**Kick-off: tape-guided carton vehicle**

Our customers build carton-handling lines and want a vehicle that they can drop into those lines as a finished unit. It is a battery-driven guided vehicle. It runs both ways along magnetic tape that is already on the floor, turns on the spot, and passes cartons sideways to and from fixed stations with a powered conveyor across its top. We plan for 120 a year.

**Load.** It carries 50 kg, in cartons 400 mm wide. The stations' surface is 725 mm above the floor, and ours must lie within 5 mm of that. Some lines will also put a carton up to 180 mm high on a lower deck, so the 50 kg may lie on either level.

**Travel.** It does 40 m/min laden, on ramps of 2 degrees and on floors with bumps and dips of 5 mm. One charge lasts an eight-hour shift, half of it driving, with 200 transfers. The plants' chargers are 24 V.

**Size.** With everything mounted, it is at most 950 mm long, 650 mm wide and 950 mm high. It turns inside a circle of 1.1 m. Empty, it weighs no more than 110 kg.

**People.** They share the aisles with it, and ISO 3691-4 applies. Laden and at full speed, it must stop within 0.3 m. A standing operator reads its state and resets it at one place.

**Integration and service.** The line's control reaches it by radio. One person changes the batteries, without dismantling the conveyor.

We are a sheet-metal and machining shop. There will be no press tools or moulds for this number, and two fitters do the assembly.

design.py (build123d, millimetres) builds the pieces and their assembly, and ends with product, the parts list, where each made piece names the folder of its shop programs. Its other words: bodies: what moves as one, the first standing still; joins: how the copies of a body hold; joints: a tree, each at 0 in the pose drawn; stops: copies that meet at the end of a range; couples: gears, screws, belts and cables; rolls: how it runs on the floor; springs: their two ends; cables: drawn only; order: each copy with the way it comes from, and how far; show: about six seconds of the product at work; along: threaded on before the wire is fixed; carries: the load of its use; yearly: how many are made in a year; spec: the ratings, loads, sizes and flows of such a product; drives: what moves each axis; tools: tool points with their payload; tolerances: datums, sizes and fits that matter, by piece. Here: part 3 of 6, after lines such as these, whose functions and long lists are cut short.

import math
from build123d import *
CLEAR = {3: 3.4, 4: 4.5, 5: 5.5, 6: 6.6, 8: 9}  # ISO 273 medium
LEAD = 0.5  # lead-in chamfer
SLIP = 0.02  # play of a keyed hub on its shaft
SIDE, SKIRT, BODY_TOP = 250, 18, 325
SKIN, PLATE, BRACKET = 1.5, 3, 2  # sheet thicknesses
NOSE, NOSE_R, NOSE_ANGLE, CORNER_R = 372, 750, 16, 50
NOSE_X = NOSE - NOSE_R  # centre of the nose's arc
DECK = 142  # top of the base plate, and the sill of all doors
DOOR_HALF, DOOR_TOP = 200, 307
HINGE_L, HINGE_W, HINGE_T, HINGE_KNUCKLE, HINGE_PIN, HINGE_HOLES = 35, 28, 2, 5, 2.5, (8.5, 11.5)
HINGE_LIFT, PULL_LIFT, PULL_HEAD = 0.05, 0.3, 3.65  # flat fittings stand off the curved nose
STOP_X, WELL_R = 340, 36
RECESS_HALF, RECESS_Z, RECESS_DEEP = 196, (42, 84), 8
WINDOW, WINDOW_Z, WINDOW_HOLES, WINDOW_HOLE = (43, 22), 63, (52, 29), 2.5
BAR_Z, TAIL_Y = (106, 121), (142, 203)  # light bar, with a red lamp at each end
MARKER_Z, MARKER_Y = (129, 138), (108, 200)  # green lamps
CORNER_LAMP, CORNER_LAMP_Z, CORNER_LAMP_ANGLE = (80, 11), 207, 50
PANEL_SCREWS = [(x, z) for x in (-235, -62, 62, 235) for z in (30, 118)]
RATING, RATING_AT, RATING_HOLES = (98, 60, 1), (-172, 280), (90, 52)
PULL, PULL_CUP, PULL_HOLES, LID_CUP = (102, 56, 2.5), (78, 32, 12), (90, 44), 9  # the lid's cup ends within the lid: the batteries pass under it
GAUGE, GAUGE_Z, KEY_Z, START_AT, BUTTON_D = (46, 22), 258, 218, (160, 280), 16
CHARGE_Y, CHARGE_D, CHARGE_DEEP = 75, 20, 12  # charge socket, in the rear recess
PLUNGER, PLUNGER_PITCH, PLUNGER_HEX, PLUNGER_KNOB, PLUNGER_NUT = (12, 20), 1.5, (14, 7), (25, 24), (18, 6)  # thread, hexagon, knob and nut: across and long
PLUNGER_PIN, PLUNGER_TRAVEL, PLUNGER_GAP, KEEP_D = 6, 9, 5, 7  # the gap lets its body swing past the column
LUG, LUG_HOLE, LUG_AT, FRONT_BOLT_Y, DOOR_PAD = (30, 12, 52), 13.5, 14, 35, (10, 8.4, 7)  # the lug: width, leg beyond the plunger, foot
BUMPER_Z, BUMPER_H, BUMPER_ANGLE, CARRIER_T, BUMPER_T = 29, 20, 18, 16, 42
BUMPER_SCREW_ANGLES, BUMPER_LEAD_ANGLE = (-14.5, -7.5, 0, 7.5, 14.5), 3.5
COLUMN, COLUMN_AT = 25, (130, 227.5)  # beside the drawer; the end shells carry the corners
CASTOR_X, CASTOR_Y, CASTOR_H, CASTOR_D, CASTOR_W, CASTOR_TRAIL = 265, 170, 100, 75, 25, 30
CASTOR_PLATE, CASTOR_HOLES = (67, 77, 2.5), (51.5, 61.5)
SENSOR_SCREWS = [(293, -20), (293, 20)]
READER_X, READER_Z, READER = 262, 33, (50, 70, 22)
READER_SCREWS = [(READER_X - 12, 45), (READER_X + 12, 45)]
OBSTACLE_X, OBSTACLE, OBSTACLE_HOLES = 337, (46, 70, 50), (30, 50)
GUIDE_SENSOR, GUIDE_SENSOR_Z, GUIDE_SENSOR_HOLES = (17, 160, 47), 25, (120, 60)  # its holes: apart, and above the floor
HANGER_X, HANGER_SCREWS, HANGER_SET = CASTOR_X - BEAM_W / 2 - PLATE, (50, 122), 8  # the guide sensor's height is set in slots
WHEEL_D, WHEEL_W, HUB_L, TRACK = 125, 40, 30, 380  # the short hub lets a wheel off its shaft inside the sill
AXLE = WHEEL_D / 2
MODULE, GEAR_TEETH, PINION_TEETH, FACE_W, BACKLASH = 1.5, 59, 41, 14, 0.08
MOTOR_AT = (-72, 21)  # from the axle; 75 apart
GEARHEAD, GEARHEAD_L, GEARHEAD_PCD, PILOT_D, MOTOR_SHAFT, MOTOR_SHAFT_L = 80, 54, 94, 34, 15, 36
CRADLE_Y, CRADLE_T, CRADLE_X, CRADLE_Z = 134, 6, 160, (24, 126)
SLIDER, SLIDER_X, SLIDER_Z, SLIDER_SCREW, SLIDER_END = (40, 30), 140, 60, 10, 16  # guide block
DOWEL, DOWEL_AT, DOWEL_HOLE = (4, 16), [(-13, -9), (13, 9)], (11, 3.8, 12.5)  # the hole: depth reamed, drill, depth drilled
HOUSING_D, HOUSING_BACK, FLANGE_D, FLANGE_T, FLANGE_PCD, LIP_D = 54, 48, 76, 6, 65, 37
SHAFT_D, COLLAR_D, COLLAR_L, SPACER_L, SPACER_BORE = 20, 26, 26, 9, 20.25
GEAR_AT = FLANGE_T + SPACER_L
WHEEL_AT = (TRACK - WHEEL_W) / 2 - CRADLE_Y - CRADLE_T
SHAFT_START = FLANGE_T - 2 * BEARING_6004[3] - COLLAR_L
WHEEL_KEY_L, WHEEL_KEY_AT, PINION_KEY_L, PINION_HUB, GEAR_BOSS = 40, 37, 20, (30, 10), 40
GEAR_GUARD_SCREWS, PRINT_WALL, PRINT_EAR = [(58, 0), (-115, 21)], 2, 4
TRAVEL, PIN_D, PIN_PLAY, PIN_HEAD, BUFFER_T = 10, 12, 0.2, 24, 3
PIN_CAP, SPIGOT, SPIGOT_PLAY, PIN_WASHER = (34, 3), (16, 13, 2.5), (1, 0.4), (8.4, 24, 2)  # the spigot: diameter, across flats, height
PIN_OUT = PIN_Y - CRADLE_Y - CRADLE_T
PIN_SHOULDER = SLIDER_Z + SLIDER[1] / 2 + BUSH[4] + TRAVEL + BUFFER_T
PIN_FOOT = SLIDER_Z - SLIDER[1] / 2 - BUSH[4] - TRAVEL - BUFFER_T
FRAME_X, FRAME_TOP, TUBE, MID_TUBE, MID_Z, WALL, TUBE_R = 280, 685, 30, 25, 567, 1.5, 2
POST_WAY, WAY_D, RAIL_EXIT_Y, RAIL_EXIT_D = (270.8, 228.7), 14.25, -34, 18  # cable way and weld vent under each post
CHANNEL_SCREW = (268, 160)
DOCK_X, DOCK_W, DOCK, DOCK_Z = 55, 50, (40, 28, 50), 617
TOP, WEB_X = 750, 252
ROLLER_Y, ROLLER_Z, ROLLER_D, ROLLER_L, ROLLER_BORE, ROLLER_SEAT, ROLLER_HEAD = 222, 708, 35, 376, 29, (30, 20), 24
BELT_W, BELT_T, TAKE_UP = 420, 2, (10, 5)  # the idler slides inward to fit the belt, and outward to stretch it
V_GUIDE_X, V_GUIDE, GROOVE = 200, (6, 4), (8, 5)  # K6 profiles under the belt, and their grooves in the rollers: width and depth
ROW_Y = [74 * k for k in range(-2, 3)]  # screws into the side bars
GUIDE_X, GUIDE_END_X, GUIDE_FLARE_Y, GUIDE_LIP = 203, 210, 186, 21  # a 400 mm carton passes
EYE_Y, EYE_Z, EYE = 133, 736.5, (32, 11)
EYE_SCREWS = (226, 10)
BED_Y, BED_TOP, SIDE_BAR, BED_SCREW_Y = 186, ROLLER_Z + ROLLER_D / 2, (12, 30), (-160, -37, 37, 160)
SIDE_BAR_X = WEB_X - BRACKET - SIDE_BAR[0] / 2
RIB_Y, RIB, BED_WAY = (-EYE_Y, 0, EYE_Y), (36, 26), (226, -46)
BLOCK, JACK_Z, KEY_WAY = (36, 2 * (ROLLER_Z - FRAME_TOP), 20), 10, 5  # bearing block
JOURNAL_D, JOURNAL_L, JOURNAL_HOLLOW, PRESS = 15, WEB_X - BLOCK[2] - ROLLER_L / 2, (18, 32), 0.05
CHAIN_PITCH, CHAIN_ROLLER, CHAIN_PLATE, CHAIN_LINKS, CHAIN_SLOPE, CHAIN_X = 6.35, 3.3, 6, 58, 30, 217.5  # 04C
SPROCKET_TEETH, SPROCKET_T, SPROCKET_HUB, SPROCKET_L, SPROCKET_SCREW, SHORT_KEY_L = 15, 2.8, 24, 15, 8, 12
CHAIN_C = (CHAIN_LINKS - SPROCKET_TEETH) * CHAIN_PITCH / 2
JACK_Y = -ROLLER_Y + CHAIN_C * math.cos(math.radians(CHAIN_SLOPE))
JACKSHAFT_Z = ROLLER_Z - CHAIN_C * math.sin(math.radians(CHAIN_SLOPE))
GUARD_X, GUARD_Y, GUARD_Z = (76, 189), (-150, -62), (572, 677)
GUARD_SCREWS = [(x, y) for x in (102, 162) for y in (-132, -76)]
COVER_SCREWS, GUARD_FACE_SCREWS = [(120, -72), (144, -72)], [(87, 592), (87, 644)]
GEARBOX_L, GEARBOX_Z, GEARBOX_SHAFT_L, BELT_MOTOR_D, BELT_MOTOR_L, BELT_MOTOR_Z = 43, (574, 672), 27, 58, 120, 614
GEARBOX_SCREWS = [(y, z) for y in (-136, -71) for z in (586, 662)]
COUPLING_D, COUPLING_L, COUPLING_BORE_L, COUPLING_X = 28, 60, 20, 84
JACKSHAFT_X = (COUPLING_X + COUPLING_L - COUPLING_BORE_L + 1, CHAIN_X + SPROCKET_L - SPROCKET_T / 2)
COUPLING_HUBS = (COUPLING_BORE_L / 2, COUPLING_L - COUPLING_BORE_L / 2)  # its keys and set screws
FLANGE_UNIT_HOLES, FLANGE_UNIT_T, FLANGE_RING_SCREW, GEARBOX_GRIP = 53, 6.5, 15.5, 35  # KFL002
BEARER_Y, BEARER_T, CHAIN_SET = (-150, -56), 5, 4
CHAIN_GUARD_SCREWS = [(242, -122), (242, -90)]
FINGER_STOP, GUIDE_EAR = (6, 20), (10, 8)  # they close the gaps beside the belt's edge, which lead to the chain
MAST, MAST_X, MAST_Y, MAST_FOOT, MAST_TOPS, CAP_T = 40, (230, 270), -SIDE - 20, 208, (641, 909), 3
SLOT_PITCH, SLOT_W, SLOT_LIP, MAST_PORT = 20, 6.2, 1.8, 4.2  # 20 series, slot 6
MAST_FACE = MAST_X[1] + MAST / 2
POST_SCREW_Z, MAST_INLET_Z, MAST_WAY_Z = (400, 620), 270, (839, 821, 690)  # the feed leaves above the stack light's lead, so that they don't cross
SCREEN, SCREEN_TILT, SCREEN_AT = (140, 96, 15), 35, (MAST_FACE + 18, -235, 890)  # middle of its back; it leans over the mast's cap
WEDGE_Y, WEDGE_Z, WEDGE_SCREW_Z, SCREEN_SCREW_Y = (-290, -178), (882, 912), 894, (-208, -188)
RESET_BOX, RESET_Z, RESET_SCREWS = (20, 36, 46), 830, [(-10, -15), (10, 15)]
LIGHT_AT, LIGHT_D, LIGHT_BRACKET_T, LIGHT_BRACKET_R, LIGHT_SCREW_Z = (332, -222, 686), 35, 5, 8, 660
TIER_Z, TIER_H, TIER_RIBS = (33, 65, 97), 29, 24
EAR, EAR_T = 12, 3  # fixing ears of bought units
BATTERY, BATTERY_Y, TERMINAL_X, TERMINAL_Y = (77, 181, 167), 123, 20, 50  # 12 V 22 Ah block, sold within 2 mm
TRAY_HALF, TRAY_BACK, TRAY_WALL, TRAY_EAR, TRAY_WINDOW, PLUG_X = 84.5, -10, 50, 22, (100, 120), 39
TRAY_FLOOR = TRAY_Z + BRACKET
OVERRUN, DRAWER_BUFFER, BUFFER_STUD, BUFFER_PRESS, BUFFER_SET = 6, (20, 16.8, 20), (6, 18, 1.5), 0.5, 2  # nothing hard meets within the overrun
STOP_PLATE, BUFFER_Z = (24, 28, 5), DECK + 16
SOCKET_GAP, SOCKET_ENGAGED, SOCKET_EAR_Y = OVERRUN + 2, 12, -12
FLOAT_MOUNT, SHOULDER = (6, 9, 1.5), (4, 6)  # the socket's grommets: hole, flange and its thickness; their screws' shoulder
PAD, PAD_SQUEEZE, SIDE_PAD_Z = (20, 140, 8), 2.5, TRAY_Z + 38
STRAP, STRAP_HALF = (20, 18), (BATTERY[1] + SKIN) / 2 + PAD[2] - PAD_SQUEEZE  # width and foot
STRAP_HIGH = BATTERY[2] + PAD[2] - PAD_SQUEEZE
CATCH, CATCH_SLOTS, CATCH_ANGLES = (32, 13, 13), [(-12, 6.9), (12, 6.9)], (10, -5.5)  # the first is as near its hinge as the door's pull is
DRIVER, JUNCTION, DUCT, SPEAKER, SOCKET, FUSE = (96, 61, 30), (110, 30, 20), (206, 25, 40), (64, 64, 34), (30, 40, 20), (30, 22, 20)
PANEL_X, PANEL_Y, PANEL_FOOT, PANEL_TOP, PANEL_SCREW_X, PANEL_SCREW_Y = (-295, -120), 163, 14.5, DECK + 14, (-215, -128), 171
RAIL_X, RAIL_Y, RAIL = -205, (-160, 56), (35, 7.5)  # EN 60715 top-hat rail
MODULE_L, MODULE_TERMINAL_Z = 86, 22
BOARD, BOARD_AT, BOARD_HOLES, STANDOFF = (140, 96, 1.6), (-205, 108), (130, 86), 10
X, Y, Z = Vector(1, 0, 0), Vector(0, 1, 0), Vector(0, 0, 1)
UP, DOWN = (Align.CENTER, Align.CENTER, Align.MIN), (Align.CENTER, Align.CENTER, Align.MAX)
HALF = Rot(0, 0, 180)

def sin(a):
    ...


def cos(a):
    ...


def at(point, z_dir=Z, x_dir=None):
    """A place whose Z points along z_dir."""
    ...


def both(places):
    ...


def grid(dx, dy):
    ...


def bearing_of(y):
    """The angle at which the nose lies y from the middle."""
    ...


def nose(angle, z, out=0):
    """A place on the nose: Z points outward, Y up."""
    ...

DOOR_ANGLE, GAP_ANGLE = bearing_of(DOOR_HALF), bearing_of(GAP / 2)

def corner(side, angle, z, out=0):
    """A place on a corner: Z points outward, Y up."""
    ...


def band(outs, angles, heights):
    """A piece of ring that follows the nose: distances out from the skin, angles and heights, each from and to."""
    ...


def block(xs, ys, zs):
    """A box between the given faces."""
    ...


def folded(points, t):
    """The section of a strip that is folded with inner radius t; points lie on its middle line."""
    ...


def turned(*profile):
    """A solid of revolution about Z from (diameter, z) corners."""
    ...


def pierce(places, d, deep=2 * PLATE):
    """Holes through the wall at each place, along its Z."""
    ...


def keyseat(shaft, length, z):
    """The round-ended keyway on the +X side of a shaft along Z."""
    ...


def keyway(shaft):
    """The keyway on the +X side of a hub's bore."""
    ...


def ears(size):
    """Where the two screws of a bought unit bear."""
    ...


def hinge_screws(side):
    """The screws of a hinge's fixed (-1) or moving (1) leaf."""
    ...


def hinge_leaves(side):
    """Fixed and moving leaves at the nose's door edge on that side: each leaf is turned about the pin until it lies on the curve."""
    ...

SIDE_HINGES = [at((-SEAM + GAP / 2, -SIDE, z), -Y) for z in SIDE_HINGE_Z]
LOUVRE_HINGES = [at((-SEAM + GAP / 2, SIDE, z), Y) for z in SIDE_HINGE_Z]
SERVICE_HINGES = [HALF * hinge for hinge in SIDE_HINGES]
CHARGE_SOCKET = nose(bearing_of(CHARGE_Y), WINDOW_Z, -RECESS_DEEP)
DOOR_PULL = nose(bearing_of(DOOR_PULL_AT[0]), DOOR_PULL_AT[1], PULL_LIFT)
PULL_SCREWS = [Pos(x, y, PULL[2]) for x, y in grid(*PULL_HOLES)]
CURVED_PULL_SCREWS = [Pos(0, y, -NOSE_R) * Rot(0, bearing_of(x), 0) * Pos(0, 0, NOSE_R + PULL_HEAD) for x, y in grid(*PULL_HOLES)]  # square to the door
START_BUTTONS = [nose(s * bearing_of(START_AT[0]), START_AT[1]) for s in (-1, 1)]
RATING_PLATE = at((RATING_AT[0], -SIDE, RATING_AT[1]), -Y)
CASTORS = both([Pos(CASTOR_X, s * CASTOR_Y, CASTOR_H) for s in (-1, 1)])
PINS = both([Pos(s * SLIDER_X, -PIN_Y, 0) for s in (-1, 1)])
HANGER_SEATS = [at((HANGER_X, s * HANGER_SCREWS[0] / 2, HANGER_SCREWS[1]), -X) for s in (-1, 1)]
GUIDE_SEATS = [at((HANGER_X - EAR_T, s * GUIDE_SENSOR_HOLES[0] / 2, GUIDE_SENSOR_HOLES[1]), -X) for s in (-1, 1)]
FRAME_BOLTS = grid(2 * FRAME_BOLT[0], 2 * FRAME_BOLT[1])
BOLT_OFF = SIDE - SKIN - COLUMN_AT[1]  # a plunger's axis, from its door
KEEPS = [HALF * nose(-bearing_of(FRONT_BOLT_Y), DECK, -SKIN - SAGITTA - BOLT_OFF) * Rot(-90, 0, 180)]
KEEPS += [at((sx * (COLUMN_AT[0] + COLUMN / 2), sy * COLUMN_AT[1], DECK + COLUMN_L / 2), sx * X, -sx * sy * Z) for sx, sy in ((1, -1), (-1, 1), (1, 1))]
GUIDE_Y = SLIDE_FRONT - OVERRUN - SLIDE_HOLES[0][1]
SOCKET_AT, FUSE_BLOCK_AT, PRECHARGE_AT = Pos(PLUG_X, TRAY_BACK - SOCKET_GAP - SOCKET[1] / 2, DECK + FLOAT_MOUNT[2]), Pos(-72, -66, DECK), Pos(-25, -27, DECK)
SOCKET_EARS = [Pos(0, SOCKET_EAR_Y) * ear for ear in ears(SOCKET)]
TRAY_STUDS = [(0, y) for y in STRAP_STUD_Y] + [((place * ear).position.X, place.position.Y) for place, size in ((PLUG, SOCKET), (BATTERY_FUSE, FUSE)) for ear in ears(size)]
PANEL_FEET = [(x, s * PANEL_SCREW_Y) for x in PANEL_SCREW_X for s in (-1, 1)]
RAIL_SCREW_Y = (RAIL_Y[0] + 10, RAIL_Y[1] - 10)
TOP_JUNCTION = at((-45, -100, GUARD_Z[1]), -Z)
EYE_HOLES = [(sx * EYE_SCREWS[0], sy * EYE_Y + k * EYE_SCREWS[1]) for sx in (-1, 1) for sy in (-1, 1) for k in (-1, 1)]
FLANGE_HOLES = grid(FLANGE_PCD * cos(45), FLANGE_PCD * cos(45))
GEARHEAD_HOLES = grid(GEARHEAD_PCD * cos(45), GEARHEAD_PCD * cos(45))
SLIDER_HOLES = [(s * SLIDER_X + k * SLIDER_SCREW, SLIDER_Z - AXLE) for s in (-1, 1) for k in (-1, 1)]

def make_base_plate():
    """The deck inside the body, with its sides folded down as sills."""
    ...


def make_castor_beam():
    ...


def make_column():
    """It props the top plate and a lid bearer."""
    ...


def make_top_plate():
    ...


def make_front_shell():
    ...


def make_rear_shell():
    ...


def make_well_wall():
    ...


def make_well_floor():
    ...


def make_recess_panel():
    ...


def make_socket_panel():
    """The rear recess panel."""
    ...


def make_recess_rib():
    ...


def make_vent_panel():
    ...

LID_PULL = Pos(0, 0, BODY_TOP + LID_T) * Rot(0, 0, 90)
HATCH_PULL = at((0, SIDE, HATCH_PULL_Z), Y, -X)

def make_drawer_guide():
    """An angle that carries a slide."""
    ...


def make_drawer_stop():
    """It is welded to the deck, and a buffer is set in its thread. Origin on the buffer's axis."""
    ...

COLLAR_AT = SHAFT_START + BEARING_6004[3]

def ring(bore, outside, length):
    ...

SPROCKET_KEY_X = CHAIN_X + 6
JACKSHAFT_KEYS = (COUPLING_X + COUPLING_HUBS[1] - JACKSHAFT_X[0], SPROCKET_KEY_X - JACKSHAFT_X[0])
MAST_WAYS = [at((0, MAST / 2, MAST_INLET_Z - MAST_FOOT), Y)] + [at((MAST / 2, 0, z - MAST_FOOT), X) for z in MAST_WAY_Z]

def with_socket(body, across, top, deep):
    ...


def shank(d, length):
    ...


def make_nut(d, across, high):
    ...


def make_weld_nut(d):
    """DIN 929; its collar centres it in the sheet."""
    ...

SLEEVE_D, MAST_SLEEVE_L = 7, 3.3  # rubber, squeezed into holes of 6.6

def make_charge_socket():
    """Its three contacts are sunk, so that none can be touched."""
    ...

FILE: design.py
def make_panel_button(key=False):
    with BuildPart() as button:
        add(turned((0, 2.5), (14, 2.5), (14, 2), (18, 2), (20, 0), (BUTTON_D, 0), (BUTTON_D, -14), (14, -14), (14, -28), (0, -28)))
        if key:
            add(block((-1, 1), (-4, 4), (-6, 3)), mode=Mode.SUBTRACT)
    return button.part


def make_gauge():
    with BuildPart() as gauge:
        Box(GAUGE[0] + 4, GAUGE[1] + 4, 2.5, align=UP)
        Box(*GAUGE, 20, align=DOWN)
        with Locations((0, 0, 2.5)):
            Box(GAUGE[0] - 8, GAUGE[1] - 10, 1, mode=Mode.SUBTRACT)
        with BuildSketch(Plane.YZ):  # snap barbs
            Polygon((-GAUGE[1] / 2, -8), (GAUGE[1] / 2, -8), (GAUGE[1] / 2 + 0.7, -SKIN - 0.05), (-GAUGE[1] / 2 - 0.7, -SKIN - 0.05), align=None)
        extrude(amount=4, both=True)
    return gauge.part


def strip_lamp(angles, heights, proud, rim):
    """A curved lamp that is bonded behind its slot; rim: its flange beyond the slot, in degrees and in mm."""
    a, z = (min(angles) + GAP_ANGLE / 2, max(angles) - GAP_ANGLE / 2), (heights[0] + 0.2, heights[1] - 0.2)
    with BuildPart() as lamp:
        add(band((-SKIN, proud), a, z))
        add(band((-8, -SKIN), (a[0] - rim[0], a[1] + rim[0]), (z[0] - rim[1], z[1] + rim[1])))
    return lamp.part


def make_marker_lamp():
    half = (bearing_of(MARKER_Y[1]) - bearing_of(MARKER_Y[0])) / 2
    return strip_lamp((-half, half), MARKER_Z, 1, (0.4, 0))


def make_tail_lamp():
    half = (bearing_of(TAIL_Y[1]) - bearing_of(TAIL_Y[0])) / 2
    return strip_lamp((-half, half), BAR_Z, 0.5, (0, 3))


def make_light_bar():
    return strip_lamp((-bearing_of(TAIL_Y[0]), bearing_of(TAIL_Y[0])), BAR_Z, -1, (0, 3))


def make_corner_lamp():
    with BuildPart() as lamp:
        add(block((-9, 9), (-CORNER_LAMP[0] / 2 - 3, CORNER_LAMP[0] / 2 + 3), (-8, 0)))
        with Locations(at((0, 0, -CORNER_R), Y)):
            Cylinder(CORNER_R - SKIN, 2 * CORNER_LAMP[0], mode=Mode.INTERSECT)
        with BuildSketch(Plane.XY.offset(-4)):
            SlotOverall(CORNER_LAMP[0] - 0.6, CORNER_LAMP[1] - 0.6, rotation=90)
        extrude(amount=4.5)  # its rim
        with BuildSketch():
            SlotOverall(CORNER_LAMP[0] - 4, CORNER_LAMP[1] - 4, rotation=90)
        extrude(amount=2)  # its lens
        fillet(lamp.edges().group_by(Axis.Z)[-1], 1.2)
    return lamp.part


def make_bumper():
    """A rubber safety edge with a tapped strip moulded in."""
    with BuildPart() as bumper:
        add(band((CARRIER_T, CARRIER_T + BUMPER_T), (-BUMPER_ANGLE, BUMPER_ANGLE), (BUMPER_Z - BUMPER_H / 2, BUMPER_Z + BUMPER_H / 2)))
        fillet(bumper.edges().filter_by(Axis.Z).group_by(Axis.X)[-1], 8)
        fillet([edge for edge in bumper.edges() if edge not in bumper.edges().filter_by(Axis.Z) and (edge.position_at(0.5) - (NOSE_X, 0, BUMPER_Z)).length > NOSE_R + CARRIER_T + 1], 4)
        pierce([nose(a, BUMPER_Z, CARRIER_T) for a in BUMPER_SCREW_ANGLES], 5, 10)
    return bumper.part


STOP_COLLAR, STOP_RISE, STOP_TRAVEL = 9, 31, 5


def make_stop_body():
    return turned((0, -13), (22, -13), (22, 0), (29.5, 0), (29.5, STOP_COLLAR), (18.3, STOP_COLLAR), (18.3, STOP_COLLAR - STOP_TRAVEL - 2), (0, STOP_COLLAR - STOP_TRAVEL - 2))


def make_stop_head():
    with BuildPart() as head:
        with Locations((0, 0, STOP_RISE)):
            Cylinder(20, STOP_RISE - STOP_COLLAR - STOP_TRAVEL, align=DOWN)
        fillet(head.edges().group_by(Axis.Z)[-1], 6)
        fillet(head.edges().group_by(Axis.Z)[0], 1.5)
        with Locations((0, 0, STOP_COLLAR - 1)):
            Cylinder(9, 10, align=UP)
    return head.part


def make_stop_contacts():
    with BuildPart() as contacts:
        add(block((-14, 14), (-14, 14), (-19, -13)))
        with Locations((0, 0, -19)):
            with GridLocations(10, 0, 2, 1):
                Box(9.7, 38, 28, align=DOWN)
    return contacts.part


def make_castor_plate():
    with BuildPart() as plate:
        with BuildSketch():
            RectangleRounded(*CASTOR_PLATE[:2], 6)
            with GridLocations(*CASTOR_HOLES, 2, 2):
                Circle(4.1, mode=Mode.SUBTRACT)
        extrude(amount=-CASTOR_PLATE[2])
        add(turned((0, -2.5), (36, -2.5), (46, -6.5), (10, -6.5), (10, -14.2), (15, -14.2), (10, -16.6), (0, -16.6)))  # upper race and king pin
    return plate.part


CASTOR_AXLE = at((CASTOR_TRAIL, 0, CASTOR_D / 2 - CASTOR_H), Y)


def make_castor_fork():
    with BuildPart() as fork:
        with BuildSketch(Plane.YZ):
            add(folded([(-17.25, -CASTOR_H), (-17.25, -12.75), (17.25, -12.75), (17.25, -CASTOR_H)], 2.5))
        extrude(amount=CASTOR_D, both=True)
        with BuildSketch(Plane.XZ):
            with Locations((CASTOR_TRAIL, CASTOR_D / 2 - CASTOR_H)):
                Circle(10.5)
            with Locations((0, -15)):
                Rectangle(50, 10)
            make_hull()
        extrude(amount=CASTOR_D, both=True, mode=Mode.INTERSECT)
        add(turned((0, -11.5), (50, -11.5), (46, -7), (0, -7)))  # lower race
        pierce([Pos(0, 0, -10)], 10.2)
        with Locations(CASTOR_AXLE):
            Cylinder(4, 47)
        with Locations(*[CASTOR_AXLE * Pos(0, 0, z) for z in (-23.5, 18.5)]):
            add(make_nut(7, 13, 5))
    return fork.part


def make_castor_wheel():
    with BuildPart() as wheel:
        with Locations(CASTOR_AXLE):
            Cylinder(CASTOR_D / 2, CASTOR_W)
        fillet(wheel.edges().filter_by(GeomType.CIRCLE), 4)
        with Locations(CASTOR_AXLE):
            Cylinder(9, 31.6)
        pierce([CASTOR_AXLE], 8.2, 20)
    return wheel.part


def make_wheel_hub():
    with BuildPart() as hub:
        add(turned((SHAFT_D, 0), (40, 0), (44, 15), (90, 15), (94, 0), (103, 0), (103, WHEEL_W), (94, WHEEL_W), (90, 25), (44, 25), (40, HUB_L), (SHAFT_D, HUB_L)))
        add(keyway(SHAFT_D), mode=Mode.SUBTRACT)
    return hub.part


def make_tyre():
    with BuildPart() as tyre:
        add(ring(103, WHEEL_D, WHEEL_W))
        fillet(tyre.edges().filter_by(GeomType.CIRCLE).sort_by(SortBy.RADIUS)[-2:], 4)
    return tyre.part


MOTOR_L = 150

def make_wheel_motor():
    """Gearhead, motor, brake and encoder, back from the mounting face."""
    with BuildPart() as motor:
        with BuildSketch():
            RectangleRounded(GEARHEAD, GEARHEAD, 5)
        extrude(amount=-GEARHEAD_L)
        add(turned((0, 4), (PILOT_D - 2 * LEAD, 4), (PILOT_D - SLIP, 4 - LEAD), (PILOT_D - SLIP, -GEARHEAD_L), (76, -GEARHEAD_L), (76, -104), (62, -106), (62, -134), (48, -135), (46, -MOTOR_L), (0, -MOTOR_L)))
        pierce([Pos(x, y) for x, y in GEARHEAD_HOLES], CLEAR[6], GEARHEAD_L)
        pierce([Pos()], MOTOR_SHAFT + 0.1, 25)
    return motor.part


PINION_KEY_AT = CRADLE_T + GEAR_AT + 2


def output_shaft(length, key_length, key_at):
    with BuildPart() as shaft:
        add(turned((0, -24.9), (MOTOR_SHAFT - SLIP, -24.9), (MOTOR_SHAFT - SLIP, length - LEAD), (MOTOR_SHAFT - 2 * LEAD, length), (0, length)))
        add(keyseat(MOTOR_SHAFT, key_length, key_at), mode=Mode.SUBTRACT)
    return shaft.part


def make_belt_gearbox():
    (x1, _), (front, back) = GUARD_X, GUARD_Y
    with BuildPart() as gearbox:
        add(block((x1 - GEARBOX_L, x1), (front, back + 2), GEARBOX_Z))
        fillet(gearbox.edges().filter_by(Axis.X), 4)
        pierce([at((x1, JACK_Y, JACKSHAFT_Z), X)], MOTOR_SHAFT + 0.1, 25)
        seats = [at((x1 - GEARBOX_GRIP, y, z), -X) for y, z in GEARBOX_SCREWS]
        pierce(seats, CLEAR[5], GEARBOX_L)
        with Locations(*seats):
            Cylinder(4.75, 10, align=UP, mode=Mode.SUBTRACT)
        with Locations(*[at((x1 - 6, front, z), -Y) for z in (GEARBOX_Z[0] + 20, GEARBOX_Z[1] - 30)]):
            add(with_socket(turned((0, 0), (6, 0), (5, 1.5), (0, 1.5)), 2, 1.5, 1))  # case screws
    return gearbox.part


GEARBOX_COVER = at((GUARD_X[0] - GEARBOX_L, JACK_Y, JACKSHAFT_Z - 16), -X)


def make_gearbox_cover():
    """The bright bearing cover, with its ribs and the heads of its screws."""
    with BuildPart() as cover:
        add(turned((0, 0), (56, 0), (56, 4), (42, 4), (42, 9), (38, 11), (0, 11)))
        with PolarLocations(23, 4, 45):
            Box(8, 2.5, 8, align=UP)
        with Locations((0, 0, 4)):
            with PolarLocations(24.5, 4):
                add(with_socket(turned((0, 0), (5.5, 0), (5.5, 3), (0, 3)), 2.5, 3, 1.6))
    return cover.part


MOTOR_BOX = 35  # top of the terminal box, from the axis
BELT_MOTOR = at((GUARD_X[0] - GEARBOX_L / 2 - 4, GUARD_Y[1] + 2, BELT_MOTOR_Z), Y)


def make_belt_motor():
    with BuildPart() as motor:
        add(turned((0, 0), (46, 0), (46, 6), (BELT_MOTOR_D - 8, 6), (BELT_MOTOR_D - 8, 88), (BELT_MOTOR_D, 88), (BELT_MOTOR_D, BELT_MOTOR_L - 6), (BELT_MOTOR_D - 12, BELT_MOTOR_L), (0, BELT_MOTOR_L)))
        with Locations((0, 0, 10)):
            with PolarLocations(BELT_MOTOR_D / 2 - 2.5, 20):  # cooling fins
                Box(5, 2.5, 76, align=UP)
        add(block((-16, 16), (-MOTOR_BOX, 4 - BELT_MOTOR_D / 2), (66, 110)))  # terminal box
        with BuildSketch(Plane.XY.offset(BELT_MOTOR_L)):  # grille of the fan's cowl
            with GridLocations(5, 5, 8, 8):
                Rectangle(3.5, 3.5)
            Circle(BELT_MOTOR_D / 2 - 8, mode=Mode.INTERSECT)
            Rectangle(10, 10, mode=Mode.SUBTRACT)
        extrude(amount=-2, mode=Mode.SUBTRACT)
    return motor.part


def make_coupling():
    """A universal joint. With the flange bearing, which swivels in its housing, it lets the jackshaft find its own line."""
    hub, middle = COUPLING_BORE_L + 2, COUPLING_L / 2
    with BuildPart() as joint:
        for end, turn in ((Pos(), 0), (Pos(0, 0, COUPLING_L) * Rot(0, 180, 0), 90)):
            with Locations(end * Rot(0, 0, turn)):
                Cylinder(COUPLING_D / 2, hub, align=UP)
                with GridLocations(19, 0, 2, 1):
                    Box(5, 12, middle + 6, align=UP)
            with Locations(end):
                Cylinder(JOURNAL_D / 2, COUPLING_BORE_L, align=UP, mode=Mode.SUBTRACT)
        with Locations((0, 0, middle)):
            Box(14, 14, 13)
        for z in ((0, COUPLING_BORE_L), (COUPLING_L - COUPLING_BORE_L, COUPLING_L)):
            add(keyway(JOURNAL_D) & block((0, COUPLING_D), (-COUPLING_D, COUPLING_D), z), mode=Mode.SUBTRACT)
        pierce([at((0, COUPLING_D / 2, z), Y) for z in COUPLING_HUBS], 5, COUPLING_D / 2)
    return joint.part


def make_flange_unit():
    """KFL002 housing with the bearing's outer ring."""
    with BuildPart() as unit:
        with BuildSketch():
            Circle(21)
            with Locations((-FLANGE_UNIT_HOLES / 2, 0), (FLANGE_UNIT_HOLES / 2, 0)):
                Circle(7)
            make_hull()
        extrude(amount=FLANGE_UNIT_T)
        Cylinder(21, 13, align=UP)
        pierce([Pos()], 21.1, 13)
        pierce([Pos(s * FLANGE_UNIT_HOLES / 2, 0) for s in (-1, 1)], 7, FLANGE_UNIT_T)
    return unit.part


def make_flange_ring():
    """The bearing's inner ring, drawn out on one side for its set screw."""
    with BuildPart() as inner:
        with Locations((0, 0, 1)):
            add(ring(JOURNAL_D, 21, 17.5))
        pierce([at((0, 10.5, FLANGE_RING_SCREW), Y)], 4, 5)
    return inner.part


CHAIN_R = CHAIN_PITCH / 2 / sin(180 / SPROCKET_TEETH)


def make_sprocket():
    """A tooth gap and the keyway lie on +X."""
    with BuildPart() as sprocket:
        with BuildSketch():
            Circle(CHAIN_R + 1.5)
            with PolarLocations(CHAIN_R, SPROCKET_TEETH):
                Circle(CHAIN_ROLLER / 2 + 0.05, mode=Mode.SUBTRACT)
                Polygon((-0.55, -1.6), (2, -2.6), (2, 2.6), (-0.55, 1.6), align=None, mode=Mode.SUBTRACT)
        extrude(amount=SPROCKET_T / 2, both=True)
        Cylinder(SPROCKET_HUB / 2, SPROCKET_L - SPROCKET_T / 2, align=UP)
        pierce([Pos()], JOURNAL_D, SPROCKET_L)
        add(keyway(JOURNAL_D), mode=Mode.SUBTRACT)
        pierce([at((0, SPROCKET_HUB / 2, SPROCKET_SCREW), Y)], 4, SPROCKET_HUB / 2)
    return sprocket.part


def make_chain():
    """From the roller's sprocket at the origin to the jackshaft's on +X."""
    run, wrap, pins = CHAIN_C / CHAIN_PITCH, SPROCKET_TEETH / 2, []
    for k in range(CHAIN_LINKS // 2):
        a = 90 - (k - run) * 180 / wrap
        pins.append((k * CHAIN_PITCH, CHAIN_R) if k < run else (CHAIN_C + CHAIN_R * cos(a), CHAIN_R * sin(a)))
    with BuildPart() as chain:
        with BuildSketch(Plane.XY.offset(1.6), Plane.XY.offset(-3.6)):
            with Locations((CHAIN_C / 2, 0)):
                SlotCenterToCenter(CHAIN_C, 2 * CHAIN_R + CHAIN_PLATE)
                SlotCenterToCenter(CHAIN_C, 2 * CHAIN_R - CHAIN_PLATE, mode=Mode.SUBTRACT)
        extrude(amount=2)
        with Locations(*pins, *[(CHAIN_C - x, -y) for x, y in pins]):
            Cylinder(CHAIN_ROLLER / 2, 7.9)
    return chain.part


def make_belt():
    with BuildPart() as belt:
        with BuildSketch(Plane.YZ):
            SlotCenterToCenter(2 * ROLLER_Y, ROLLER_D + 2 * BELT_T)
            SlotCenterToCenter(2 * ROLLER_Y, ROLLER_D, mode=Mode.SUBTRACT)
        extrude(amount=BELT_W / 2, both=True)
        with BuildSketch(*[Plane.YZ.offset(s * V_GUIDE_X - V_GUIDE[0] / 2) for s in (-1, 1)]):
            SlotCenterToCenter(2 * ROLLER_Y, ROLLER_D)
            SlotCenterToCenter(2 * ROLLER_Y, ROLLER_D - 2 * V_GUIDE[1], mode=Mode.SUBTRACT)
        extrude(amount=V_GUIDE[0])
    return belt.part


def make_photocell():
    with BuildPart() as cell:
        add(block((GUIDE_X + BRACKET + 0.3, 234), (-17, 17), (EYE_Z - 6, EYE_Z + 6)))
        add(block((BELT_W / 2 + 6, 234), (-17, 17), (BED_TOP, EYE_Z)))
        pierce([Pos(EYE_SCREWS[0], k * EYE_SCREWS[1], EYE_Z) for k in (-1, 1)], CLEAR[3], 12)
    return cell.part


def make_dock_sensor():
    with BuildPart() as sensor:
        Box(DOCK[0], DOCK[2], DOCK[1], align=DOWN)
        with BuildSketch():
            with Locations((0, 14)):
                SlotOverall(31, 11)
            RectangleRounded(15, 25, 3)
        extrude(amount=BRACKET)
        pierce([Pos(x, -18) for x in (-14, 14)], 4, 9)
    return sensor.part


def make_obstacle_sensor():
    top = CASTOR_H - BRACKET
    with BuildPart() as sensor:
        with Locations((OBSTACLE_X, 0, top)):
            Box(*OBSTACLE, align=DOWN)
        with BuildSketch(Plane.YZ.offset(OBSTACLE_X + OBSTACLE[0] / 2)):
            with Locations((0, WINDOW_Z)):
                RectangleRounded(WINDOW[0] - 2, WINDOW[1] - 2, 2)
        extrude(amount=3)
        pierce([Pos(OBSTACLE_X + x, y, top) for x, y in grid(*OBSTACLE_HOLES)[::3]], 4, 9)
    return sensor.part


def make_tag_reader():
    with BuildPart() as reader:
        Box(*READER, align=UP)
        fillet(reader.edges().filter_by(Axis.Z), 6)
        pierce([Pos(0, y, READER[2]) for y in (-18, 12)], 4, 9)
    return reader.part


def make_guide_sensor():
    """Six Hall points along its lower edge, and a thin lug above."""
    with BuildPart() as sensor:
        add(block((-GUIDE_SENSOR[0], 0), (-GUIDE_SENSOR[1] / 2, GUIDE_SENSOR[1] / 2), (0, 26)))
        add(block((-EAR_T, 0), (-GUIDE_SENSOR[1] / 2, GUIDE_SENSOR[1] / 2), (0, GUIDE_SENSOR[2])))
        pierce([Pos(-HANGER_X, 0, -GUIDE_SENSOR_Z) * seat for seat in GUIDE_SEATS], CLEAR[4])
    return sensor.part


def eared(size, screw=3):
    """A bought unit's case on z = 0, with a fixing ear at each end."""
    with BuildPart() as case:
        Box(*size, align=UP)
        Box(size[0] + 2 * EAR, min(size[1], 24) - 2, EAR_T, align=UP)
        pierce(ears(size), CLEAR[screw])
    return case.part


def make_catch():
    """Its poles meet the steel door at y = 0."""
    long, deep, high = CATCH
    with BuildPart() as catch:
        add(block((-long / 2, long / 2), (0.8, deep), (0, EAR_T)))
        add(block((-7.5, 7.5), (0.8, deep), (0, high)))
        add(block((-6, 6), (0, deep), (2, high - 2)))
        with BuildSketch():
            with Locations(*CATCH_SLOTS):
                SlotOverall(6, 3.5, rotation=90)
        extrude(amount=EAR_T, mode=Mode.SUBTRACT)
    return catch.part


def make_driver():
    with BuildPart() as driver:
        add(eared(DRIVER))
        with Locations((0, -8, DRIVER[2])):
            with GridLocations(0, 7, 1, 6):  # cooling fins
                Box(DRIVER[0], 4, 16, mode=Mode.SUBTRACT)
    return driver.part


def make_duct():
    with BuildPart() as duct:
        add(eared(DUCT))
        with Locations((0, 0, EAR_T)):
            Box(DUCT[0], DUCT[1] - 3, DUCT[2], align=UP, mode=Mode.SUBTRACT)
        with Locations((0, 0, 12)):
            with GridLocations(20, 0, 10, 1):  # cables leave between the fingers
                Box(9, DUCT[1], DUCT[2], align=UP, mode=Mode.SUBTRACT)
    return duct.part


def make_speaker():
    with BuildPart() as speaker:
        add(eared(SPEAKER))
        add(turned((0, 0), (50, 0), (20, 10), (0, 8)), mode=Mode.SUBTRACT)  # its cone looks down through the deck
    return speaker.part


PLUG_NOSE, PLUG_NOSE_Z = (21, SOCKET_GAP + SOCKET_ENGAGED, 10), DECK + 10.5


def make_socket():
    """It floats on two grommets, and is deeper than the plug can reach."""
    wide, long, high = PLUG_NOSE
    with BuildPart() as socket:
        Box(*SOCKET, align=UP)
        with Locations((0, SOCKET_EAR_Y)):
            Box(SOCKET[0] + 2 * EAR, EAR, EAR_T, align=UP)
        pierce(SOCKET_EARS, FLOAT_MOUNT[0])
        with Locations((0, (SOCKET[1] - long) / 2, PLUG_NOSE_Z - SOCKET_AT.position.Z)):
            Box(wide + 1, long, high + 1, mode=Mode.SUBTRACT)
    return socket.part


def make_socket_grommet():
    (hole, rim, lip), (bore, high) = FLOAT_MOUNT, SHOULDER
    return turned((bore, 0), (rim, 0), (rim, lip), (hole, lip), (hole, high - lip), (rim, high - lip), (rim, high), (bore, high))


def make_shoulder_screw():
    """Origin where its shoulder seats."""
    d, long = SHOULDER
    return with_socket(turned(*shank(3, 7), (3, -1.5), (2.2, -1.5), (2.2, 0), (d, 0), (d, long), (7, long), (7, long + 3), (0, long + 3)), 2, long + 3, 1.5)


def make_buffer_stud():
    d, long, plate = BUFFER_STUD
    return turned((0, long), (0.8 * d, long), (d, long - 0.1 * d), (d, 0), (DRAWER_BUFFER[0] - 2, 0), (DRAWER_BUFFER[0] - 2, -plate), (0, -plate))


def make_drawer_buffer():
    (root, tip, high), plate = DRAWER_BUFFER, BUFFER_STUD[2]
    with BuildPart() as buffer:
        Cone(tip / 2, root / 2, high, align=DOWN)
        fillet(buffer.edges().group_by(Axis.Z)[0], 1.2)
        Cylinder(root / 2 - 1, plate, align=DOWN, mode=Mode.SUBTRACT)
    return buffer.part


def make_plug():
    with BuildPart() as plug:
        add(eared(SOCKET, 4))
        with Locations((0, -(SOCKET[1] + PLUG_NOSE[1]) / 2, PLUG_NOSE_Z - TRAY_FLOOR)):
            Box(*PLUG_NOSE)
        chamfer(plug.edges().group_by(Axis.Y)[0], 2)  # finds the socket
    return plug.part


PLUG_LEADS = (-10, 10)


def make_cord_clamp():
    with BuildPart() as clamp:
        with Locations((0, 0, SOCKET[2])):
            Box(SOCKET[0], 14, 10, align=UP)
        pierce([Pos(x, 0, SOCKET[2]) for x in PLUG_LEADS], 4, 10)
    return clamp.part


def make_battery():
    with BuildPart() as battery:
        Box(*BATTERY, align=UP)
        chamfer(battery.edges().group_by(Axis.Z)[-1], 2)
        with Locations(*[(s * TERMINAL_X, TERMINAL_Y - BATTERY_Y, BATTERY[2] - 14) for s in (-1, 1)]):  # sunk M5 terminals
            Box(22, 36, 14, align=UP, mode=Mode.SUBTRACT)
            Cylinder(6, 4, align=UP)
    return battery.part


def make_din_rail():
    half, high = RAIL[0] / 2, RAIL[1]
    with BuildPart() as rail:
        with BuildSketch(Plane.XZ):
            Polygon((-13.5, 0), (13.5, 0), (13.5, high - 1), (half, high - 1), (half, high), (12.5, high), (12.5, 1), (-12.5, 1), (-12.5, high), (-half, high), (-half, high - 1), (-13.5, high - 1), align=None)
        extrude(amount=(RAIL_Y[1] - RAIL_Y[0]) / 2, both=True)
        pierce([Pos(0, y - sum(RAIL_Y) / 2) for y in RAIL_SCREW_Y], CLEAR[4])
    return rail.part


def make_module(size):
    """Switchgear that clips on the rail, with its terminals at both ends."""
    _, wide, high = size
    half = [(0, 0), (RAIL[0] / 2, 0), (RAIL[0] / 2, -1), (RAIL[0] / 2 - 0.6, -1), (RAIL[0] / 2, -4), (MODULE_L / 2, -4), (MODULE_L / 2, 34), (24, 34), (24, high), (0, high)]
    with BuildPart() as module:
        with BuildSketch(Plane.XZ):
            Polygon(*half[1:-1], *[(-x, z) for x, z in half[-2:0:-1]], align=None)
        extrude(amount=wide / 2, both=True)
    return module.part


def make_mast_cap():
    with BuildPart() as cap:
        with BuildSketch():
            RectangleRounded(MAST, MAST, 2)
        extrude(amount=CAP_T)
        with GridLocations(SLOT_PITCH, SLOT_PITCH, 2, 2):
            Cylinder(MAST_PORT / 2 - 0.04, 8, align=DOWN)
    return cap.part


def make_screen():
    with BuildPart() as screen:
        with BuildSketch():
            RectangleRounded(*SCREEN[:2], 5)
        extrude(amount=SCREEN[2])
        chamfer(screen.edges().group_by(Axis.Z)[-1], 1.5)
        with Locations((0, 0, SCREEN[2])):
            Box(96, 55, 2, mode=Mode.SUBTRACT)
        pierce([Pos(y - SCREEN_AT[1], 14) for y in SCREEN_SCREW_Y], 4, 9)
    return screen.part


def make_screen_glass():
    """4.3 inch"""
    with BuildPart() as glass:
        with Locations((0, 0, SCREEN[2] - 1)):
            Box(95, 54, 0.8, align=UP)
    return glass.part


def make_reset_box():
    with BuildPart() as box:
        Box(RESET_BOX[1], RESET_BOX[2], RESET_BOX[0], align=UP)
        pierce([Pos(x, y) for x, y in RESET_SCREWS], CLEAR[5])
        with Locations(*[(x, y, 5) for x, y in RESET_SCREWS]):
            Cylinder(4.75, RESET_BOX[0], align=UP, mode=Mode.SUBTRACT)
    return box.part


LIGHT_THREAD = 13


def make_light_body():
    """Stem with its tapped insert, base, and the core with a ring above each tier."""
    tiers = [p for z in TIER_Z for p in ((LIGHT_D, z), (12, z), (12, z + TIER_H), (LIGHT_D, z + TIER_H))]
    return turned((0, LIGHT_THREAD), (6, LIGHT_THREAD), (6, 0), (16, 0), (16, 10), (LIGHT_D - 4, 10), (LIGHT_D - 2, 12), (LIGHT_D - 2, 28), (LIGHT_D, 29), *tiers, (LIGHT_D, 132), (LIGHT_D - 6, 135), (0, 135))


def make_tier():
    """A ribbed lens."""
    with BuildPart() as lens:
        with BuildSketch():
            Circle(LIGHT_D / 2 - 1)
            Circle(6, mode=Mode.SUBTRACT)
            with PolarLocations(LIGHT_D / 2 - 0.4, TIER_RIBS):
                Circle(1.2, mode=Mode.SUBTRACT)
        extrude(amount=TIER_H)
    return lens.part


# ================================================================ where each copy stands
ENDS = [Pos(), HALF]  # rear, front
FLIP = Rot(180, 0, 0)


def swung(angle):
    return Pos(NOSE_X, 0) * Rot(0, 0, angle) * Pos(-NOSE_X, 0)


def set_screw(hub, shaft, z, length):
    """On a hub's +Y side, with its tip on the shaft."""
    return hub * at((0, (shaft - SLIP) / 2 + length, z), Y)


def behind(screws, grip):
    """Where the nuts of these screws bear."""
    return [screw * Pos(0, 0, -grip) * FLIP for screw in screws]


# chassis and skin
COLUMNS = [Pos(x, y, DECK) * Rot(0, 0, -math.copysign(90, x)) for x, y in grid(2 * COLUMN_AT[0], 2 * COLUMN_AT[1])]
LID_BEARERS = [Pos(s * COLUMN_AT[0], 0, BODY_TOP) for s in (-1, 1)]
CASTOR_BOLTS = [castor * Pos(x, y, -CASTOR_PLATE[2]) * FLIP for castor in CASTORS for x, y in grid(*CASTOR_HOLES)]
WELD_NUTS = behind(CASTOR_BOLTS, CASTOR_PLATE[2] + PLATE) + [Pos(x, y, BODY_TOP - PLATE) * FLIP for x, y in FRAME_BOLTS]
RECESS_RIBS = both([Pos(0, 0, RECESS_Z[0] - PLATE), Pos(0, 0, RECESS_Z[1])])
DRAWER_GUIDES = [Pos(0, GUIDE_Y) * end for end in ENDS]
VENT_SCREWS = both([at((x, -SIDE, z), -Y) for x, z in PANEL_SCREWS])
MARKER_LAMPS = both([swung(s * (bearing_of(MARKER_Y[0]) + bearing_of(MARKER_Y[1])) / 2) for s in (-1, 1)])
TAIL_LAMPS = both([swung(s * (bearing_of(TAIL_Y[0]) + bearing_of(TAIL_Y[1])) / 2) for s in (-1, 1)])
CORNER_LAMPS = both([corner(s, CORNER_LAMP_ANGLE, CORNER_LAMP_Z) for s in (-1, 1)])
BUMPER_SCREWS = both([nose(a, BUMPER_Z, -SKIN - 0.02) * FLIP for a in BUMPER_SCREW_ANGLES])
LEAD_BUSHES = both([nose(BUMPER_LEAD_ANGLE, BUMPER_Z, -SKIN - 0.02)])
STOPS = both([Pos(STOP_X, 0, DOOR_TOP)])
OBSTACLE_SCREWS = both([Pos(OBSTACLE_X + x, y, CASTOR_H) for x, y in grid(*OBSTACLE_HOLES)[::3]]) + [HALF * Pos(READER_X, y, READER_Z + READER[2] + BRACKET) for y in (-18, 12)]
BRACKET_SCREWS = both([Pos(x, y, CASTOR_H - BRACKET) * FLIP for x, y in SENSOR_SCREWS]) + [HALF * Pos(x, y, CASTOR_H - BRACKET) * FLIP for x, y in READER_SCREWS] + both(HANGER_SEATS)
GUIDE_SENSORS = both([Pos(HANGER_X, 0, GUIDE_SENSOR_Z)])
GUIDE_SCREWS = both(GUIDE_SEATS)

# doors, with two hinges each; the last pair, with loose pins, shuts the rear door
DOORS = ["latch door", "plain door", "rear door", "side door", "louvre door", "service door"]
FIXED_LEAVES, MOVING_LEAVES = [[HALF * leaf for s in (1, -1) for leaf in hinge_leaves(s)[k]] + hinge_leaves(-1)[k] + SIDE_HINGES + LOUVRE_HINGES + SERVICE_HINGES + hinge_leaves(1)[k]
                               for k in (0, 1)]
PAIRS = len(DOORS) + 1
LOOSE_PINS = [Pos((leaf * Pos(0, 0, HINGE_KNUCKLE / 2)).position + HINGE_L / 2 * Z) for leaf in FIXED_LEAVES[-2:]]
HINGE_SCREWS = [leaf * screw for leaves, side in ((FIXED_LEAVES, -1), (MOVING_LEAVES, 1)) for leaf in leaves for screw in hinge_screws(side)]
PULLS = [HALF * DOOR_PULL, HATCH_PULL]
PULL_FIXINGS = [PULLS[0] * screw for screw in CURVED_PULL_SCREWS] + [HATCH_PULL * screw for screw in PULL_SCREWS]
LID_FIXINGS = [LID_PULL * screw for screw in PULL_SCREWS]
RATING_SCREWS = [RATING_PLATE * Pos(x, y, RATING[2]) for x, y in grid(*RATING_HOLES)]
DOOR_CONTROLS = [*START_BUTTONS, nose(0, KEY_Z)]
BOLTED = {"plain door": (1, "Base plate-1"), "side door": (2, "Column-3"), "louvre door": (3, "Column-2"), "service door": (4, "Column-4")}  # its bolt, and what keeps that
PLUNGERS = [keep * Pos(0, 0, PLUNGER_GAP + PLUNGER[1]) for keep in KEEPS]
LUGS = [keep * Pos(0, 0, LUG_AT) * Rot(0, 180 * (k == 0), 0) for k, keep in enumerate(KEEPS)]  # the plain door's foot points up
PLUNGER_NUTS = [keep * Pos(0, 0, LUG_AT + z) for keep in KEEPS for z in (-BRACKET / 2 - PLUNGER_NUT[1], BRACKET / 2)]
DOOR_PADS = [keep * at((0, BOLT_OFF - BRACKET, -COLUMN / 2), Y) for keep in KEEPS[1:]]  # on the lugs; the columns squeeze them 0.5, so that no door rattles

# drive unit: left (-Y), right
SIDES = both([at((0, -CRADLE_Y - CRADLE_T, AXLE), -Y)])
MESH = math.degrees(math.atan2(MOTOR_AT[1], MOTOR_AT[0]))
SHAFTS = [side * Rot(0, 0, MESH) for side in SIDES]
MOTORS = [side * Pos(*MOTOR_AT, -CRADLE_T) for side in SIDES]
MOTOR_SHAFTS = [motor * Rot(0, 0, MESH + 180 + 180 / PINION_TEETH) for motor in MOTORS]
PINIONS = [shaft * Pos(0, 0, CRADLE_T + GEAR_AT) for shaft in MOTOR_SHAFTS]
WHEEL_BEARINGS = [side * Pos(0, 0, z) for side in SIDES for z in (SHAFT_START, COLLAR_AT + COLLAR_L)]
WHEELS = [shaft * Pos(0, 0, WHEEL_AT) for shaft in SHAFTS]
END_WASHERS = [wheel * Pos(0, 0, HUB_L) for wheel in WHEELS] + [pin * Pos(0, 0, PIN_FOOT) * FLIP for pin in PINS]
HOUSING_SCREWS = [side * Pos(x, y, FLANGE_T + BRACKET) for side in SIDES for x, y in FLANGE_HOLES]
MOTOR_SCREWS = [motor * Pos(x, y, -GEARHEAD_L) * FLIP for motor in MOTORS for x, y in GEARHEAD_HOLES]
GEAR_GUARD_FIXINGS = [side * Pos(x, y, PRINT_EAR) for side in SIDES for x, y in GEAR_GUARD_SCREWS]
CRADLE_SCREWS = [side * Pos(x, y, -CRADLE_T) * FLIP for side in SIDES for x, y in SLIDER_HOLES]
BUSHES = [pin * Pos(0, 0, SLIDER_Z) * turn * Pos(0, 0, SLIDER[1] / 2) for pin in PINS for turn in (Pos(), FLIP)]
BUFFERS = [pin * Pos(0, 0, z) for pin in PINS for z in (PIN_SHOULDER - BUFFER_T, PIN_FOOT)]
PIN_SCREWS = [pin * Pos(0, 0, DECK + PIN_WASHER[2]) for pin in PINS]
DOWELS = [pin * at((x, PIN_OUT + CRADLE_T - DOWEL[1], SLIDER_Z + z), Y) for pin in PINS for x, z in DOWEL_AT]

# upper frame
LOW_RAIL, HIGH_RAIL = BODY_TOP + TUBE / 2, FRAME_TOP - TUBE / 2
POSTS = [Pos(x, y, BODY_TOP + TUBE) for x, y in grid(2 * FRAME_X - TUBE, 2 * SIDE - TUBE)]
MAST_POST = POSTS.pop(2)
DOCK_PLACE = at((DOCK_X, SIDE - 2 * BRACKET, DOCK_Z), Y, -X)
DOCK_SCREWS = [DOCK_PLACE * Pos(x, -18, BRACKET) for x in (-14, 14)]
FRAME_SCREWS = [Pos(x, y, BODY_TOP + WALL) for x, y in FRAME_BOLTS]
FINGER_STOPS = [at((BELT_W / 2 - FINGER_STOP[1] / 2, TUBE_R + 1 + FINGER_STOP[0] / 2 - SIDE, FRAME_TOP + FINGER_STOP[0] / 2), X),  # on the rail, and on the bearer under a rib
                at((BELT_W / 2 + 4, RIB_Y[0] + RIB[0] / 2 - 1, GUARD_Z[1] + BEARER_T + FINGER_STOP[0] / 2), X)]
GROMMET_PLACES = [at((FRAME_X - TUBE, RAIL_EXIT_Y, HIGH_RAIL), -X), *[Pos(s * BED_WAY[0], BED_WAY[1], BED_TOP) for s in (-1, 1)]]

# conveyor: drive roller (-Y), idler; at each, the rear end (+X) comes first
CHAIN = at((CHAIN_X, -ROLLER_Y, ROLLER_Z), X, (0, cos(CHAIN_SLOPE), -sin(CHAIN_SLOPE)))
SPROCKETS = [CHAIN * Rot(0, 0, 90), CHAIN * Pos(CHAIN_C, 0) * Rot(0, 0, 90 - 13 * 180 / SPROCKET_TEETH)]
ROLLER_ENDS = [at((s * ROLLER_L / 2, y, ROLLER_Z), s * X) for y in (-ROLLER_Y, ROLLER_Y) for s in (1, -1)]
BLOCKS = [at((s * WEB_X, y, ROLLER_Z), -s * X, (0, -y, 0)) for y in (-ROLLER_Y, ROLLER_Y) for s in (1, -1)]
JACK_SCREW_L = 30
JACK_SCREWS = [place * at((ROLLER_Y - BED_Y - JACK_SCREW_L, JACK_Z, SIDE_BAR[0] / 2), -X) for place in BLOCKS[2:]]
ROW_SCREWS = [at((s * (WEB_X + BRACKET), y, ROLLER_Z), s * X) for s in (1, -1) for y in (-ROLLER_Y, *ROW_Y, ROLLER_Y)]
CHANNEL_SCREWS = [Pos(x, y, FRAME_TOP - WALL) * FLIP for x, y in grid(2 * CHANNEL_SCREW[0], 2 * CHANNEL_SCREW[1])]
BED_WINGS = [Pos(0, 0, BED_TOP - SKIN / 2) * Rot(0, turn, 0) for turn in (0, 180)]
BED_FIXINGS = [Pos(s * SIDE_BAR_X, y, BED_TOP) for s in (-1, 1) for y in BED_SCREW_Y]
EYE_FIXINGS = [Pos(x, y, EYE_Z + 6) for x, y in EYE_HOLES]


def on_jackshaft(x):
    return SPROCKETS[1] * Pos(0, 0, x - CHAIN_X)


SHORT_KEYS = [SPROCKETS[0] * Pos(0, 0, SPROCKET_KEY_X - CHAIN_X), on_jackshaft(COUPLING_X + COUPLING_HUBS[0]), *[on_jackshaft(JACKSHAFT_X[0] + z) for z in JACKSHAFT_KEYS]]
HUB_SCREWS = [set_screw(pinion, MOTOR_SHAFT, -PINION_HUB[1] / 2, 8) for pinion in PINIONS] + [set_screw(on_jackshaft(COUPLING_X), JOURNAL_D, z, 8) for z in COUPLING_HUBS]
SPROCKET_SCREWS = [set_screw(hub, JOURNAL_D, z, 5) for hub, z in (*[(sprocket, SPROCKET_SCREW) for sprocket in SPROCKETS], (on_jackshaft(GUARD_X[1]), FLANGE_RING_SCREW))]
FLANGE_UNIT = at((GUARD_X[1], JACK_Y, JACKSHAFT_Z), X)
FLANGE_UNIT_SCREWS = [FLANGE_UNIT * Pos(s * FLANGE_UNIT_HOLES / 2, 0, FLANGE_UNIT_T) for s in (-1, 1)]

GEARBOX_FIXINGS = [at((GUARD_X[0] - GEARBOX_GRIP, y, z), -X) for y, z in GEARBOX_SCREWS]
GUARD_FIXINGS = [Pos(x, y, GUARD_Z[1] - PLATE) * FLIP for x, y in GUARD_SCREWS]
COVER_FIXINGS = [Pos(x, y, GUARD_Z[0] - SKIN) * FLIP for x, y in COVER_SCREWS] + [at((x, GUARD_Y[0], z), -Y) for x, z in GUARD_FACE_SCREWS]
BEARER_SCREWS = [Pos(x, y, GUARD_Z[1] - PRINT_EAR) * FLIP for x, y in CHAIN_GUARD_SCREWS]
JUNCTION_SCREWS = [TOP_JUNCTION * ear for ear in ears(JUNCTION)]

# mast
MAST_SEATS = [(MAST_X[1] - SLOT_PITCH / 2, z) for z in POST_SCREW_Z] + [(MAST_X[0] - SLOT_PITCH / 2, z) for z in (LOW_RAIL, MID_Z)]
MAST_SCREWS = [at((x, WALL - SIDE, z), Y) for x, z in MAST_SEATS]
FACE_SEATS = [(MAST_Y + s * SLOT_PITCH / 2, WEDGE_SCREW_Z) for s in (-1, 1)] + [(MAST_Y + y, RESET_Z + z) for y, z in RESET_SCREWS] + [(MAST_Y + s * SLOT_PITCH / 2, LIGHT_SCREW_Z) for s in (-1, 1)]
FACE_SCREWS = [at((MAST_FACE + 5, y, z), X) for y, z in FACE_SEATS[:4]]
LIGHT_SCREWS = [at((MAST_FACE + LIGHT_BRACKET_T, y, z), X) for y, z in FACE_SEATS[4:]]
SLOT_NUTS = [at((x, -SIDE - SLOT_LIP, z), Y, Z) for x, z in MAST_SEATS] + [at((MAST_FACE - SLOT_LIP, y, z), X, Z) for y, z in FACE_SEATS]
RESET_PLACE = at((MAST_FACE, MAST_Y, RESET_Z), X)
MAST_SLEEVES = [Pos(MAST_X[1], MAST_Y, MAST_FOOT) * hole * Pos(0, 0, proud - MAST_SLEEVE_L) for hole, proud in zip(MAST_WAYS, (SKIN, 0, 0, 0))]

# electrics
RAIL_TOP = PANEL_TOP + RAIL[1]
BOARD_Z = PANEL_TOP - BRACKET + STANDOFF
PANEL_FIXINGS = [Pos(x, y, DECK + BRACKET) for x, y in PANEL_FEET]
RAIL_FIXINGS = [Pos(RAIL_X, y, PANEL_TOP + 1) for y in RAIL_SCREW_Y]
BOARD_SCREWS = [Pos(BOARD_AT[0] + x, BOARD_AT[1] + y, BOARD_Z + BOARD[2]) for x, y in grid(*BOARD_HOLES)]
BUFFER_X = TRAY_HALF - BRACKET - STOP_PLATE[0] / 2
STRIKERS = [at((s * BUFFER_X, TRAY_BACK + STOP_PLATE[2], TRAY_FLOOR + STOP_PLATE[1] / 2), -Y) for s in (1, -1)]
DRAWER_BUFFERS = [at((s * BUFFER_X, TRAY_BACK + BUFFER_PRESS - DRAWER_BUFFER[2], BUFFER_Z), -Y) for s in (1, -1)]
TRAY_NUTS = [Pos(x, y, TRAY_FLOOR + under) for (x, y), under in zip(TRAY_STUDS, (SKIN,) * 2 + (EAR_T,) * 4)]
BATTERIES = [Pos(s * (BATTERY[0] / 2 + 0.1), BATTERY_Y, TRAY_FLOOR) for s in (-1, 1)]
PADS = [at((0, BATTERY_Y, TRAY_FLOOR + STRAP_HIGH), -Z), *[at((0, BATTERY_Y + s * (STRAP_HALF - SKIN / 2), TRAY_FLOOR + STRAP_HIGH / 2), -s * Y) for s in (-1, 1)],  # in the strap
        *[at((s * (TRAY_HALF - BRACKET), BATTERY_Y, SIDE_PAD_Z), -s * X, Z) for s in (-1, 1)]]  # on the tray's walls

# clinch nuts, by thread and by the sheet that they are pressed into
FIXED_NUTS, MOVING_NUTS = [[behind(HINGE_SCREWS[4 * (first + k):][:4], HINGE_T + SKIN + HINGE_LIFT * (k not in (3, 4, 5))) for k in range(PAIRS)] for first in (0, PAIRS)]
CLINCHED = {
    3: {"Front shell-1": [nut for k in (0, 1, 3, 4) for nut in FIXED_NUTS[k]], "Rear shell-1": [nut for k in (2, 5, 6) for nut in FIXED_NUTS[k]],
        "Latch door-1": MOVING_NUTS[0] + behind(PULL_FIXINGS[:4], PULL_HEAD + PULL_LIFT + SKIN), "Plain door-1": MOVING_NUTS[1], "Rear door-1": MOVING_NUTS[2] + MOVING_NUTS[6],
        "Side door-1": MOVING_NUTS[3] + behind(RATING_SCREWS, RATING[2] + SKIN), "Louvre door-1": MOVING_NUTS[4], "Service door-1": MOVING_NUTS[5],
        "Battery hatch-1": behind(PULL_FIXINGS[4:], PULL[2] + SKIN)},
    4: {"Base plate-1": behind(VENT_SCREWS, SKIN + PLATE) + behind(PANEL_FIXINGS, BRACKET + PLATE), "Electrical plate-1": behind(RAIL_FIXINGS, 1 + BRACKET),
        "Sensor hanger-1": behind(GUIDE_SCREWS[:2], EAR_T + PLATE), "Sensor hanger-2": behind(GUIDE_SCREWS[2:], EAR_T + PLATE)},
    5: {"Drive guard-1": behind(GEARBOX_FIXINGS, GEARBOX_GRIP + PLATE)},
    6: {"Drive guard-1": behind(FLANGE_UNIT_SCREWS, FLANGE_UNIT_T + PLATE)},
}
CLINCH_NUTS = {d: [nut for nuts in sheets.values() for nut in nuts] for d, sheets in CLINCHED.items()}


def on_rail(module):
    return Pos(RAIL_X, module[0], RAIL_TOP)


def copies(piece, places):
    return [place * piece for place in places]


if __name__ == "__main__":
    assembly = Compound(children=[
        # chassis and skin
        Location() * make_base_plate(),  # Base plate-1
        *copies(make_castor_beam(), ENDS),  # Castor beam
        *copies(make_weld_nut(8), WELD_NUTS),  # Weld nut
        *copies(make_column(), COLUMNS),  # Column
        *copies(make_drawer_guide(), DRAWER_GUIDES),  # Drawer guide
        *copies(make_drawer_stop(), [buffer * Pos(0, 0, BUFFER_SET) for buffer in DRAWER_BUFFERS]),  # Drawer stop
        Location() * make_top_plate(),  # Top plate-1
        *copies(make_well_wall(), ENDS),  # Stop well wall
        *copies(make_well_floor(), ENDS),  # Stop well floor
        Location() * make_rear_shell(),  # Rear shell-1
        HALF * make_front_shell(),  # Front shell-1
        *copies(make_recess_rib(), RECESS_RIBS),  # Recess rib
        HALF * make_recess_panel(),  # Recess panel-1
        Location() * make_socket_panel(),  # Socket panel-1
        CHARGE_SOCKET * make_charge_socket(),  # Charge socket-1
        CHARGE_SOCKET * Pos(0, 0, -SKIN - 3.12) * make_nut(CHARGE_D, 23, 3),  # Charge socket nut-1
        *copies(make_vent_panel(), ENDS),  # Vent panel
